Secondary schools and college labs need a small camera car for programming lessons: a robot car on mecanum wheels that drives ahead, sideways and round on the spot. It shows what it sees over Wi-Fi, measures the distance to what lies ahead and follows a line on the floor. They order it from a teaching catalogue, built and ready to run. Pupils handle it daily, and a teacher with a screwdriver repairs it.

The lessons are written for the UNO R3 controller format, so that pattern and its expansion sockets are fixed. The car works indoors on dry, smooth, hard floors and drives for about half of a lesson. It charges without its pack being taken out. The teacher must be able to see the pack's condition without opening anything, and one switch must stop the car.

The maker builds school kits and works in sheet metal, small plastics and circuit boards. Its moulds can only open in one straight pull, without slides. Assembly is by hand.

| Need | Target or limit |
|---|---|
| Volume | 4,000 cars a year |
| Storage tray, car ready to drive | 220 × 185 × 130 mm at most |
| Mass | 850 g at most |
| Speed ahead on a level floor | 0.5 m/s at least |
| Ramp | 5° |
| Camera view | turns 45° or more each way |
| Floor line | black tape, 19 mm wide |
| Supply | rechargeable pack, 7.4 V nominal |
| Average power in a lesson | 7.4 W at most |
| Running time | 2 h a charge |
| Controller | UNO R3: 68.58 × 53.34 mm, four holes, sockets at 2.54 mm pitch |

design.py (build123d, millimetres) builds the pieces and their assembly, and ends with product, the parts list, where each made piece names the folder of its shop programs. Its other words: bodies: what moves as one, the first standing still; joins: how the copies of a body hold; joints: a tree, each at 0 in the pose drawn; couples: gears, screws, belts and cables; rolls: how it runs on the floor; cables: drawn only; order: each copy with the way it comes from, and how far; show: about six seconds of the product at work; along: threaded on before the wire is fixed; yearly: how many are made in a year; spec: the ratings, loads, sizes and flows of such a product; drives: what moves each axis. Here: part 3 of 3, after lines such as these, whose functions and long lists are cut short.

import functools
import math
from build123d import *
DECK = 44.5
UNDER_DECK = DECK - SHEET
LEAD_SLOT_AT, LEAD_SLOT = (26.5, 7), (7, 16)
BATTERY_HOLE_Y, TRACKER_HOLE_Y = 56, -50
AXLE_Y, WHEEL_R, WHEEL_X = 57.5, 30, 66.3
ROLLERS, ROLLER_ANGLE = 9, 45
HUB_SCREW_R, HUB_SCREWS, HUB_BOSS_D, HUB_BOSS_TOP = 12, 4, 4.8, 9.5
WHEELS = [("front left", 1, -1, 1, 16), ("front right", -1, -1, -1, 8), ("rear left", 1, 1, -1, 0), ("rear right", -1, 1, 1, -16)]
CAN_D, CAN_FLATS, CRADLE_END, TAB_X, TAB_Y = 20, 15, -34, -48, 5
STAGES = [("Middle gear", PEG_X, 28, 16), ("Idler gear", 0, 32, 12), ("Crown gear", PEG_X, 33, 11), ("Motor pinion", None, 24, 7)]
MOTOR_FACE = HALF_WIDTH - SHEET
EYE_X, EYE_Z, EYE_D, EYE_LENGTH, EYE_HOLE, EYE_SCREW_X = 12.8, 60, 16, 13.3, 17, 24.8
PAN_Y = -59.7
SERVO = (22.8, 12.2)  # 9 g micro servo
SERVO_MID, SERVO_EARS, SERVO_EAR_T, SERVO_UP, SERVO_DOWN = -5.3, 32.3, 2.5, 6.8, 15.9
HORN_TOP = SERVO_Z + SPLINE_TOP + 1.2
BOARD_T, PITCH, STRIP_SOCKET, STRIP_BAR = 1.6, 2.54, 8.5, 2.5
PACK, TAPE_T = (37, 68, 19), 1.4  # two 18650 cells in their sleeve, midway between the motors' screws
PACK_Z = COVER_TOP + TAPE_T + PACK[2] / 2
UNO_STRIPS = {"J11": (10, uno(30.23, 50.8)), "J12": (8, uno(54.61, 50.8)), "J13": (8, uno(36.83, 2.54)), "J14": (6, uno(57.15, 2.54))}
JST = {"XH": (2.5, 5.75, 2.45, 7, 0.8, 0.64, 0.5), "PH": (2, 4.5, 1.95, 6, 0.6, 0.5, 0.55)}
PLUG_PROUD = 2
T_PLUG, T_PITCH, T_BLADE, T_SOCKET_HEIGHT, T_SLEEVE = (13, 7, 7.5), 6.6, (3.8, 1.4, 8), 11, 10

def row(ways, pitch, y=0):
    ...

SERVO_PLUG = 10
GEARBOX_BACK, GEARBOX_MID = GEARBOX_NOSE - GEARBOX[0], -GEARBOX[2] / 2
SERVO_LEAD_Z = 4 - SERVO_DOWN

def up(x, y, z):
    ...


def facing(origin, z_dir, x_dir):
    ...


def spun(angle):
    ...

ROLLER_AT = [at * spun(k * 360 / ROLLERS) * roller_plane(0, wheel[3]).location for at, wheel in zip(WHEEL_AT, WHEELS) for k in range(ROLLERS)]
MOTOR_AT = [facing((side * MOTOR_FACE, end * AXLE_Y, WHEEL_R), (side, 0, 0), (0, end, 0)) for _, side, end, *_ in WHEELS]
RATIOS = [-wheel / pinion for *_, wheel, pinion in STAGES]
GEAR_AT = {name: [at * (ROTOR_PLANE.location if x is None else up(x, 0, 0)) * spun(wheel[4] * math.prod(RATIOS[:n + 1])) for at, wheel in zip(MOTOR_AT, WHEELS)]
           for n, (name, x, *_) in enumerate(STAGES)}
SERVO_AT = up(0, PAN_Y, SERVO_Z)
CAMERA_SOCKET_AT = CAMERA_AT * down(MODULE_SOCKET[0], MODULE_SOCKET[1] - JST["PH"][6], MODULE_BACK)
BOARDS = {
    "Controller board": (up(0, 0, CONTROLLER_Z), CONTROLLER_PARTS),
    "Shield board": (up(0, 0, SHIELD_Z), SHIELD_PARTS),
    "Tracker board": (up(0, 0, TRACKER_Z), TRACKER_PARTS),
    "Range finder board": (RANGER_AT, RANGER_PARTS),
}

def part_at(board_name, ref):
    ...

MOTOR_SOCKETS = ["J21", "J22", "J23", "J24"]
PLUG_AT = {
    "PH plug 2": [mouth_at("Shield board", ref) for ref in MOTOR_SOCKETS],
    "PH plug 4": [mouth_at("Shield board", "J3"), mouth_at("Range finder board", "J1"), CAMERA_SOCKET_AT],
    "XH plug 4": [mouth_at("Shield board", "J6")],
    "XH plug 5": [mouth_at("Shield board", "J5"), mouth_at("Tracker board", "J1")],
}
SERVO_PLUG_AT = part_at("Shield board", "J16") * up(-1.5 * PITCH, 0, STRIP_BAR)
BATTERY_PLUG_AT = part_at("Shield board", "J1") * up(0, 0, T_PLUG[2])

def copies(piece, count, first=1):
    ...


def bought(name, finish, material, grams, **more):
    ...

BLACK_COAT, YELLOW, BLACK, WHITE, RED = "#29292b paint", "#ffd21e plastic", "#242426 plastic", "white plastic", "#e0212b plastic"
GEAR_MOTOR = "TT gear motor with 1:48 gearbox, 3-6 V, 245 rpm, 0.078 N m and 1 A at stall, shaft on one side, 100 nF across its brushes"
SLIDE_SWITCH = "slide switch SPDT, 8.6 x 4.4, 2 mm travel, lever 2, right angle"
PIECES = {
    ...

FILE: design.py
    **{f"Socket strip {n}": bought(f"UNO shield socket strip, {n} ways at 2.54 mm, 8.5 high", BLACK, "PBT", 0.08 * n) for n in (6, 8, 10)},
    **{f"Stacking bar {n}": bought(f"stacking pin header 1x{n}, 2.54 mm pitch, 16 long", BLACK, "PBT", 0.02 * n) for n in (6, 8, 10)},
    **{f"Stacking pins {n}": bought(f"stacking pin header 1x{n}, 2.54 mm pitch, 16 long", "gold", "brass", 0.05 * n) for n in (6, 8, 10)},
    **{f"Servo bar {name}": bought("colour-coded pin header 3x4, 2.54 mm pitch", colour, "PBT", 0.08) for name, colour in (("yellow", YELLOW), ("red", RED), ("black", BLACK))},
    "Servo pins": bought("colour-coded pin header 3x4, 2.54 mm pitch", "tin", "brass", 0.35),
    "Servo plug": bought("servo lead plug, 3 ways, 2.54 mm pitch", BLACK, "PA6", 0.3),
    **{f"{series} {kind} {n}": bought(f"JST {series} {kind}, {n} ways", WHITE, "PA6", 0.1 * n) for series, kind, n in (
        ("XH", "socket", 4), ("XH", "socket", 5), ("XH", "angled socket", 5), ("PH", "socket", 4), ("PH", "surface socket", 4), ("PH", "angled socket", 2),
        ("XH", "plug", 4), ("XH", "plug", 5), ("PH", "plug", 4), ("PH", "plug", 2))},
    "T plug": bought("T plug, male, for a board, 25 A", RED, "PA6", 0.8),
    "T plug blades": bought("T plug, male, for a board, 25 A", "gold", "brass", 1.4),
    "Battery plug": bought("T plug, female, 25 A, with shrink sleeves", RED, "PA6", 2.2),
    "Plug sleeves": bought("T plug, female, 25 A, with shrink sleeves", BLACK, "PVC", 0.3),
    "USB socket": bought("USB type B socket", "nickel", "steel", 3.3),
    "Barrel jack": bought("DC socket 5.5 x 2.1, for a board", BLACK, "PBT", 1.4),
    "Charging jack": bought("DC socket 3.5 x 1.35, surface mount", BLACK, "PBT", 0.7),
    "Reset button": bought("tact switch 6 x 6, surface mount", "nickel", "steel", 0.2),
    "Reset key": bought("tact switch 6 x 6, surface mount", RED, "PA6", 0.02),
    "Power switch body": bought(SLIDE_SWITCH, "zinc steel", "steel", 0.37),
    "Power switch lever": bought(SLIDE_SWITCH, BLACK, "acetal", 0.04),
    "Infrared receiver": bought("infrared receiver 38 kHz", BLACK, "epoxy", 0.3),
    "Capacitor": bought("electrolytic capacitor 220 uF 16 V, 6.3 x 7.5, surface mount", BLACK, "aluminium", 0.4),
    "Capacitor top": bought("electrolytic capacitor 220 uF 16 V, 6.3 x 7.5, surface mount", "aluminium", "aluminium", 0.02),
    "Reflective sensor": bought("reflective optical sensor TCRT5000", BLACK, "PC", 0.3),
    "Sensor lenses": bought("reflective optical sensor TCRT5000", "#3a35c8 plastic", "epoxy", 0.03),
    "Transducer": bought("ultrasonic transducer 40 kHz, 16 mm", "aluminium", "aluminium", 1.8),
    "Transducer mesh": bought("ultrasonic transducer 40 kHz, 16 mm", "#9a9a9a paint", "stainless steel", 0.1),
}

# Bought parts that come as more than one piece
COMES_WITH = {
    "Reset button": ["Reset key"], "T plug": ["T plug blades"], "Capacitor": ["Capacitor top"], "Reflective sensor": ["Sensor lenses"],
    "Power switch body": ["Power switch lever"], "Transducer": ["Transducer mesh"], "Servo bar red": ["Servo bar yellow", "Servo bar black", "Servo pins"],
    **{f"Stacking bar {n}": [f"Stacking pins {n}"] for n in (6, 8, 10)},
}


def part_copy(board_name, ref):
    piece = BOARDS[board_name][1][ref][0]
    every = [(name, r) for name, (_, parts) in BOARDS.items() for r in parts if parts[r][0] == piece]
    return f"{piece}-{every.index((board_name, ref)) + 1}"


def way(at, direction=(0, 0, 1)):
    """A direction of a placed piece, in the product's frame."""
    return [round(v, 4) for v in (at * Location(direction)).position - at.position]


def spot(at, x=0, y=0, z=0):
    return [round(v, 3) for v in (at * up(x, y, z)).position]


def put(names, direction=None, travel=30):
    step = {"put": [names] if isinstance(names, str) else names}
    return {**step, "from": list(direction), "travel": travel} if direction else step


ABOVE, BELOW, AHEAD, BEHIND = (0, 0, 1), (0, 0, -1), (0, -1, 0), (0, 1, 0)


def board_group(name):
    steps = [put(f"{name}-1")]
    for ref, (piece, *_) in BOARDS[name][1].items():
        if not any(piece in rest for rest in COMES_WITH.values()):
            copy = part_copy(name, ref)
            steps.append(put([copy] + [copy.replace(piece, other) for other in COMES_WITH.get(piece, [])], way(part_at(name, ref)), 25))
    return {"group": name, "steps": steps}


def hub_copy(half, k):
    return f"{half} hub {'right' if WHEELS[k][3] > 0 else 'left'}-{k // 2 + 1}"


def wheel_steps(k):
    name, side = WHEELS[k][:2]
    out, inward = (side, 0, 0), (-side, 0, 0)
    rollers = range(k * ROLLERS + 1, (k + 1) * ROLLERS + 1)
    return [
        *[{"group": f"roller {n}", "steps": [put(f"Roller core-{n}"), put(f"Roller tyre-{n}", way(ROLLER_AT[n - 1])), put(f"Roller pin-{n}", way(ROLLER_AT[n - 1]), 32)]} for n in rollers],
        {"group": f"{name} wheel", "steps": [
            put(hub_copy("Outer", k)),
            put([f"@roller {n}" for n in rollers], inward),
            put(hub_copy("Inner", k), inward),
            put(copies("Hub screw", HUB_SCREWS, k * HUB_SCREWS + 1), inward)]},
        put(f"Coupling-{k + 1}", out, 12),
        put(f"@{name} wheel", out),
        put(f"Wheel cap-{k + 1}", out, 20),
        put(f"Wheel screw-{k + 1}", out, 40),
    ]


def motor_steps(k):
    side = WHEELS[k][1]
    return [
        {"put": [f"{piece}-{k + 1}" for piece in PIECES if PIECES[piece].get("bought") == GEAR_MOTOR], "path": [[-side * 10, 0, 0], [0, 0, -40]]},
        put(f"Motor strip-{k + 1}", (-side, 0, 0), 6),
        put(copies("Motor screw", 2, 2 * k + 1), (side, 0, 0)),
    ]


def plug_in(piece, n, travel=8):
    return put(f"{piece}-{n}", way(PLUG_AT[piece][n - 1]), travel)

ORDER = [
    put("Chassis-1"),
    put(copies("Clinch stud", 4), ABOVE, 12),
    put(copies("Clinch stud", 2, 5) + copies("Platform standoff", 4), BELOW),
    put(copies("Grommet", 2), ABOVE, 8),
    *[step for k in range(len(WHEELS)) for step in motor_steps(k)],
    put(copies("Tracker post", 2) + copies("Cover post", 6), BELOW),
    put(copies("Deck screw", 4), ABOVE, 10),
    put(copies("Box post", 2), ABOVE, 10),
    board_group("Range finder board"),
    {"group": "sensor box", "steps": [
        put("Sensor box-1"),
        put(copies("Clinch nut", 2), ABOVE, 4),
        put(copies("Spacer", 2), BEHIND, 12),
        put("@Range finder board", BEHIND, 60),
        put(copies("Screw plate", 2), BEHIND, 6),
        put(copies("Sensor screw", 2), AHEAD, 15),
        plug_in("PH plug 4", 2),
        put(copies("Spacer", 2, 3), BELOW, 15),
        put(["Servo case-1", "Servo output-1"], BELOW, 40),
        put(copies("Screw plate", 2, 3), BELOW, 25),
        put(copies("Servo screw", 2), ABOVE, 16)]},
    put("@sensor box", ABOVE, 40),
    put(copies("Tab screw", 2), BELOW),
    put(copies("Roof screw", 2), ABOVE, 10),
    board_group("Tracker board"),
    put("@Tracker board", BELOW, 20),
    put(copies("Tracker screw", 2), BELOW, 10),
    plug_in("XH plug 5", 2),
    {"group": "battery", "steps": [put("Battery cover-1"), put("Battery tape-1", ABOVE, 15), put("Battery-1", ABOVE, 15)]},
    put("@battery", BELOW, 35),
    put(copies("Cover screw", 6), BELOW, 10),
    put("Platform-1", ABOVE),
    put(copies("Platform screw", 4), ABOVE, 10),
    put(copies("Controller spacer", 4), ABOVE, 10),
    board_group("Controller board"),
    put("@Controller board", ABOVE),
    put(copies("Controller screw", 4), ABOVE, 15),
    put("Insulating pad-1", ABOVE, 5),
    board_group("Shield board"),
    put("@Shield board", ABOVE),
    *[plug_in("PH plug 2", n) for n in range(1, 5)],
    {"group": "pan bracket", "steps": [put("Pan bracket-1"), put("Servo horn-1", ABOVE, 15), put(copies("Horn screw", 2), ABOVE, 8)]},
    put("@pan bracket", ABOVE, 10),
    put("Horn centre screw-1", ABOVE, 10),
    {"group": "camera", "steps": [
        put("Camera case-1"),
        put(["Camera module-1", "Camera radio-1", "Camera lens-1", "Camera socket-1"], BEHIND, 25),
        put("Camera lid-1", BEHIND, 12),
        put(copies("Lid screw", 4), BEHIND, 15)]},
    put("@camera", ABOVE, 15),
    put("Camera strip-1", BEHIND, 6),
    put(copies("Camera screw", 2), AHEAD, 20),
    *[step for k in range(len(WHEELS)) for step in wheel_steps(k)],
    plug_in("PH plug 4", 3), plug_in("PH plug 4", 1), plug_in("XH plug 4", 1), plug_in("XH plug 5", 1),
    put("Servo plug-1", ABOVE, 10),
    put(["Battery plug-1", "Plug sleeves-1"], ABOVE, 12),
]

BODIES = {
    "frame": ["Chassis-1"],
    "camera": ["Servo output-1", "Servo horn-1", "Horn centre screw-1", *copies("Horn screw", 2), "Pan bracket-1", *copies("Camera screw", 2), "Camera strip-1",
               *[f"Camera {piece}-1" for piece in ("case", "lid", "module", "radio", "lens", "socket")], *copies("Lid screw", 4), "PH plug 4-3"],
    **{f"{name} wheel": [f"{piece}-{k + 1}" for piece in ("Output shaft", "Coupling", "Wheel cap", "Wheel screw")] + [hub_copy("Inner", k), hub_copy("Outer", k)]
       + copies("Hub screw", HUB_SCREWS, k * HUB_SCREWS + 1) + copies("Roller pin", ROLLERS, k * ROLLERS + 1) for k, (name, *_) in enumerate(WHEELS)},
    **{f"{name} {gear.lower()}": [f"{gear}-{k + 1}"] + [f"Motor rotor-{k + 1}"] * (x is None) for k, (name, *_) in enumerate(WHEELS) for gear, x, *_ in STAGES},
    **{f"roller {n}": [f"Roller core-{n}", f"Roller tyre-{n}"] for n in range(1, len(ROLLER_AT) + 1)},
}

JOINS = [
    *[[copy, "Chassis-1", "press"] for copy in copies("Clinch stud", 6) + copies("Platform standoff", 4)],
    *[[copy, "Sensor box-1", "press"] for copy in copies("Clinch nut", 2)],
    *[[f"Roller tyre-{n}", f"Roller core-{n}", "overmould"] for n in range(1, len(ROLLER_AT) + 1)],
    *[[copy, "Chassis-1", "snap"] for copy in copies("Grommet", 2)],
    ["Insulating pad-1", "USB socket-1", "glue"],
    ["Battery tape-1", "Battery cover-1", "glue"], ["Battery-1", "Battery tape-1", "glue"],
    *[[part_copy(name, ref), f"{name}-1", "solder"] for name, (_, parts) in BOARDS.items() for ref in parts],
    ["T plug blades-1", "Shield board-1", "solder"], ["Servo pins-1", "Shield board-1", "solder"],
    *[[part_copy("Shield board", ref).replace("bar", "pins"), "Shield board-1", "solder"] for ref in UNO_STRIPS],
    *[[part_copy("Shield board", ref).replace("bar", "pins"), part_copy("Controller board", ref), "press"] for ref in UNO_STRIPS],
    *[[f"PH plug 2-{k + 1}", part_copy("Shield board", ref), "press"] for k, ref in enumerate(MOTOR_SOCKETS)],
    ["PH plug 4-1", part_copy("Shield board", "J3"), "press"], ["PH plug 4-2", part_copy("Range finder board", "J1"), "press"],
    ["PH plug 4-3", "Camera socket-1", "press"], ["XH plug 4-1", part_copy("Shield board", "J6"), "press"],
    ["XH plug 5-1", part_copy("Shield board", "J5"), "press"], ["XH plug 5-2", part_copy("Tracker board", "J1"), "press"],
    ["Servo plug-1", "Servo pins-1", "press"], ["Battery plug-1", "T plug blades-1", "press"],
]

WIRE, POWER_WIRE = 1.2, 2.4  # 26 and 18 AWG
LEFT = (1, 0, 0)


def cable(colour, stops, d=WIRE):
    return {"d": d, "finish": f"{colour} plastic",
            "through": [[body, [round(v, 2) for v in at], [round(v, 3) for v in Vector(heading).normalized()]] for body, at, heading in stops]}


def terminal(at, height, pitch, body="frame"):
    """Where wires leave a plug or a case: its body, the middle, the step from wire to wire, and the way out."""
    return body, Vector(spot(at, z=height)), Vector(way(at, LEFT)) * pitch, Vector(way(at))


def plug_end(series, at, body="frame"):
    pitch, _, _, height, _, _, off = JST[series]
    return terminal(at * up(0, -off, 0), height + PLUG_PROUD, pitch, body)


def loom(colours, start, stations, end, d=WIRE):
    """Wires side by side between two terminals; a station is a point, the heading there, and the way across the wires."""
    stops = [start, *[("frame", Vector(at), Vector(across).normalized() * (d + 0.15), heading) for at, heading, across in stations], (*end[:3], -end[3])]
    for own, near in ((0, 1), (-1, -2)):
        body, at, across, heading = stops[own]
        stops[own] = body, at, across * math.copysign(1, across.dot(stops[near][2])), heading
    return [cable(colour, [(body, at + across * k, heading) for body, at, across, heading in stops], d) for colour, (k, _) in zip(colours, row(len(colours), 1))]


def motor_lead(k, colour, s):
    """From the upper (s = 1) or the lower tab through the deck's slot, along under the platform, and round its end to the shield."""
    _, side, end, *_ = WHEELS[k]
    tab = Vector(spot(MOTOR_AT[k], TAB_X, s * side * end * TAB_Y, GEARBOX_MID - CAN_FLATS / 2 - 1.5))
    x, y, z = plug_end("PH", PLUG_AT["PH plug 2"][k])[1] + Vector(side * s * JST["PH"][0] / 2, 0, 0)
    slot_y, low = LEAD_SLOT_AT[1] + end * (3.5 - s), DECK + 3.6 + s * 0.8
    stops = [(tab, (-side * (1 - s) * 0.3, -end * 0.3, 1)),
             ((side * (25 + s * 0.5), slot_y, UNDER_DECK), (-side * 0.15, end * 0.2 + 0.3, 1)),
             ((side * (17.5 + s), slot_y + 2 + end * 6, low), (-side, end, 0)),
             ((x, y, low), (0, end, 0)),
             ((x, y + end * 7, (low + z) / 2), ABOVE),
             ((x, y, z), (0, -end, 0))]
    return cable(colour, [("frame", *stop) for stop in stops])


# Rails. Battery: the pack, 7.4 V (8.4 V full), 5 A with all motors stalled, through the T plug, a 6.3 A fuse and the shield's switched MOSFET pair.
#   Charge: a 12 V 1 A adaptor (9.5 to 20 V) at the shield's jack feeds an LTC4002, which gives the pack 1 A, holds 8.4 V and ends the charge;
#   the pack's thermistor is read by its own protection board.
#   5 V: step-down converter on the shield, 2 A, for the servo, camera, sensors, buzzer and lamp; from it 3.3 V for the camera's line buffer.
#   Controller 5 V and 3.3 V: its own regulators, 0.1 A, fed from the battery rail through a diode at the VIN pin,
#   so that neither its barrel jack nor USB can feed the pack or the motors.
# Wheel motors (0.3 A running, limited to 1 A and 6 V mean): one bridge each of two DRV8411 on thermal pads, set by the shield's pulse generator;
#   red and black leads to J21 to J24.
# Pan servo (0.7 A at stall): pin D9; three wires to J15 to J17.  Camera (0.25 A): serial pins D0 and D1, through open-drain buffers;
#   four wires to J3, with a bow that lasts for both ends of the pan.
# Range finder: echo on pin D12, trigger on D13; four wires to J6.  Line tracker: pins A0 to A2; five wires to J5.
# The slide switch on the shield cuts the pack from every rail
CABLES = [
    *[motor_lead(k, colour, s) for k in range(len(WHEELS)) for colour, s in (("red", 1), ("black", -1))],
    *loom(("red", "black"), terminal(facing((0, 0, PACK_Z), BEHIND, LEFT), PACK[1] / 2, 3),
          [((3.2, BATTERY_HOLE_Y - 2, DECK - 1), (0.15, 0.55, 1), (1, 0.5, -0.45)), ((18, 69, 58), (0.6, 0.5, 1), (0.5, 0.8, -0.7)), ((22.4, 75, 101), ABOVE, BEHIND),
           ((22.4, 64.5, 114), AHEAD, (0, -0.1, 1))],
          terminal(BATTERY_PLUG_AT, T_SOCKET_HEIGHT + T_SLEEVE, T_PITCH), POWER_WIRE),
    *loom(("yellow", "green", "black", "red"), plug_end("PH", CAMERA_SOCKET_AT, "camera"),
          [((-7, -28, 99), (-0.3, 1, 0.2), (0.6, 0, 0.8)), ((3, -12, 102), (1, 0.6, 0), (-0.4, 0.7, 0.6))], plug_end("PH", PLUG_AT["PH plug 4"][0])),
    *loom(("brown", "red", "orange"), terminal(SERVO_AT * facing((SERVO_MID, 0, SERVO_LEAD_Z), LEFT, ABOVE), SERVO[0] / 2, WIRE + 0.15),
          [((12, -53, 54), (0, 1, 0.1), ABOVE), ((0, -41, 60), (-1, 0.7, 0.5), (0, -0.6, 1)), ((-12, -29, 74), (-0.2, 0.4, 1), (-1, -0.3, 0)),
           ((-8, -3, 93), (0.3, 1, 0.1), (-1, 0.3, 0))],
          terminal(SERVO_PLUG_AT * spun(90), SERVO_PLUG, PITCH)),
    *loom(["black"] * 4, plug_end("PH", PLUG_AT["PH plug 4"][1]),
          [((16.5, -52, EYE_Z), BEHIND, (0.6, 0, 1)), ((16, -36, EYE_Z + 1), (0.1, 1, 0.3), (1, 0, 0.2)), ((19, -24, 76), (0, 0.4, 1), LEFT),
           ((20.5, -4, 88), (0, 1, 0.15), LEFT), ((19.5, 16, 91), (-0.2, 1, 0), (1, 0.3, 0.5))],
          plug_end("XH", PLUG_AT["XH plug 4"][0])),
    *loom(["black"] * 5, plug_end("XH", PLUG_AT["XH plug 5"][1]),
          [((0, TRACKER_HOLE_Y, DECK - 2), (0, 0.2, 1), LEFT), ((0, -41, 50), (0, 1, 0.2), LEFT), ((2, -28, 58), (0.1, 0.4, 1), LEFT),
           ((4, -22, 76), (0.1, 0.5, 1), LEFT), ((8, 1, 89), (0.5, 1, 0.1), (1, -0.5, 0))],
          plug_end("XH", PLUG_AT["XH plug 5"][0])),
]

WHEEL_JOINTS = [name for name, *_ in WHEELS]


def gear_couples(k):
    """Each gear follows the one that it drives."""
    gears = [gear for gear, *_ in STAGES]
    joints = [WHEEL_JOINTS[k]] + [f"{WHEEL_JOINTS[k]} {gear.lower()}" for gear in gears]
    parts = [f"{piece}-{k + 1}" for piece in ["Output shaft", *gears]]
    return [{"follows": joints[n + 1], "drive": joints[n], "ratio": ratio, "between": [parts[n + 1], parts[n]], "unit": True} for n, ratio in enumerate(RATIOS)]


product = {
    "name": "Mecanum wheel camera robot car",
    "yearly": 4000,
    "pieces": PIECES,
    "bodies": BODIES,
    "joins": JOINS,
    "joints": [
        {"name": "pan", "type": "hinge", "on": "frame", "moves": "camera", "at": [0, PAN_Y, HORN_TOP], "axis": [0, 0, 1], "range": [-55, 55]},
        *[{"name": name, "type": "hinge", "on": "frame", "moves": f"{name} wheel", "at": [side * MOTOR_FACE, end * AXLE_Y, WHEEL_R], "axis": [1, 0, 0]}
          for name, side, end, *_ in WHEELS],
        *[{"name": f"{name} {gear.lower()}", "type": "hinge", "on": "frame", "moves": f"{name} {gear.lower()}",
           "at": spot(GEAR_AT[gear][k], z=GEARBOX_BACK if x is None else GEARBOX_MID), "axis": way(GEAR_AT[gear][k], (0, 0, side))}
          for k, (name, side, *_) in enumerate(WHEELS) for gear, x, *_ in STAGES],
        *[{"name": f"roller {n + 1}", "type": "hinge", "on": f"{WHEELS[n // ROLLERS][0]} wheel", "moves": f"roller {n + 1}", "at": spot(at), "axis": way(at)}
          for n, at in enumerate(ROLLER_AT)],
    ],
    "couples": [couple for k in range(len(WHEELS)) for couple in gear_couples(k)],
    "drives": [
        {"joint": "pan", "by": ["Servo case-1", "Servo output-1"], "rated": 0.05, "peak": 0.15, "speed": 500},
        *[{"joint": name, "by": [f"Gearbox-{k + 1}", f"Output shaft-{k + 1}"], "rated": 0.02, "peak": 0.078, "speed": 245 * 6} for k, name in enumerate(WHEEL_JOINTS)],
    ],
    "rolls": {"along": list(AHEAD), "wheels": [[name, *copies("Roller tyre", ROLLERS, k * ROLLERS + 1)] for k, name in enumerate(WHEEL_JOINTS)]},
    "cables": CABLES,
    "order": ORDER,
    "show": [
        {"move": {"roll": 200}, "seconds": 1.5},
        {"move": {"pan": 55}, "seconds": 0.8},
        {"move": {"pan": -55}, "seconds": 1.4},
        {"move": {"pan": 0}, "seconds": 0.8},
        {"move": {"roll": 0}, "seconds": 1.5},
    ],
    "spec": {"size": [165.8, 192.5, 117.8], "grams": 745, "volts": 7.4, "watts": 7.4, "run_hours": 2},
}
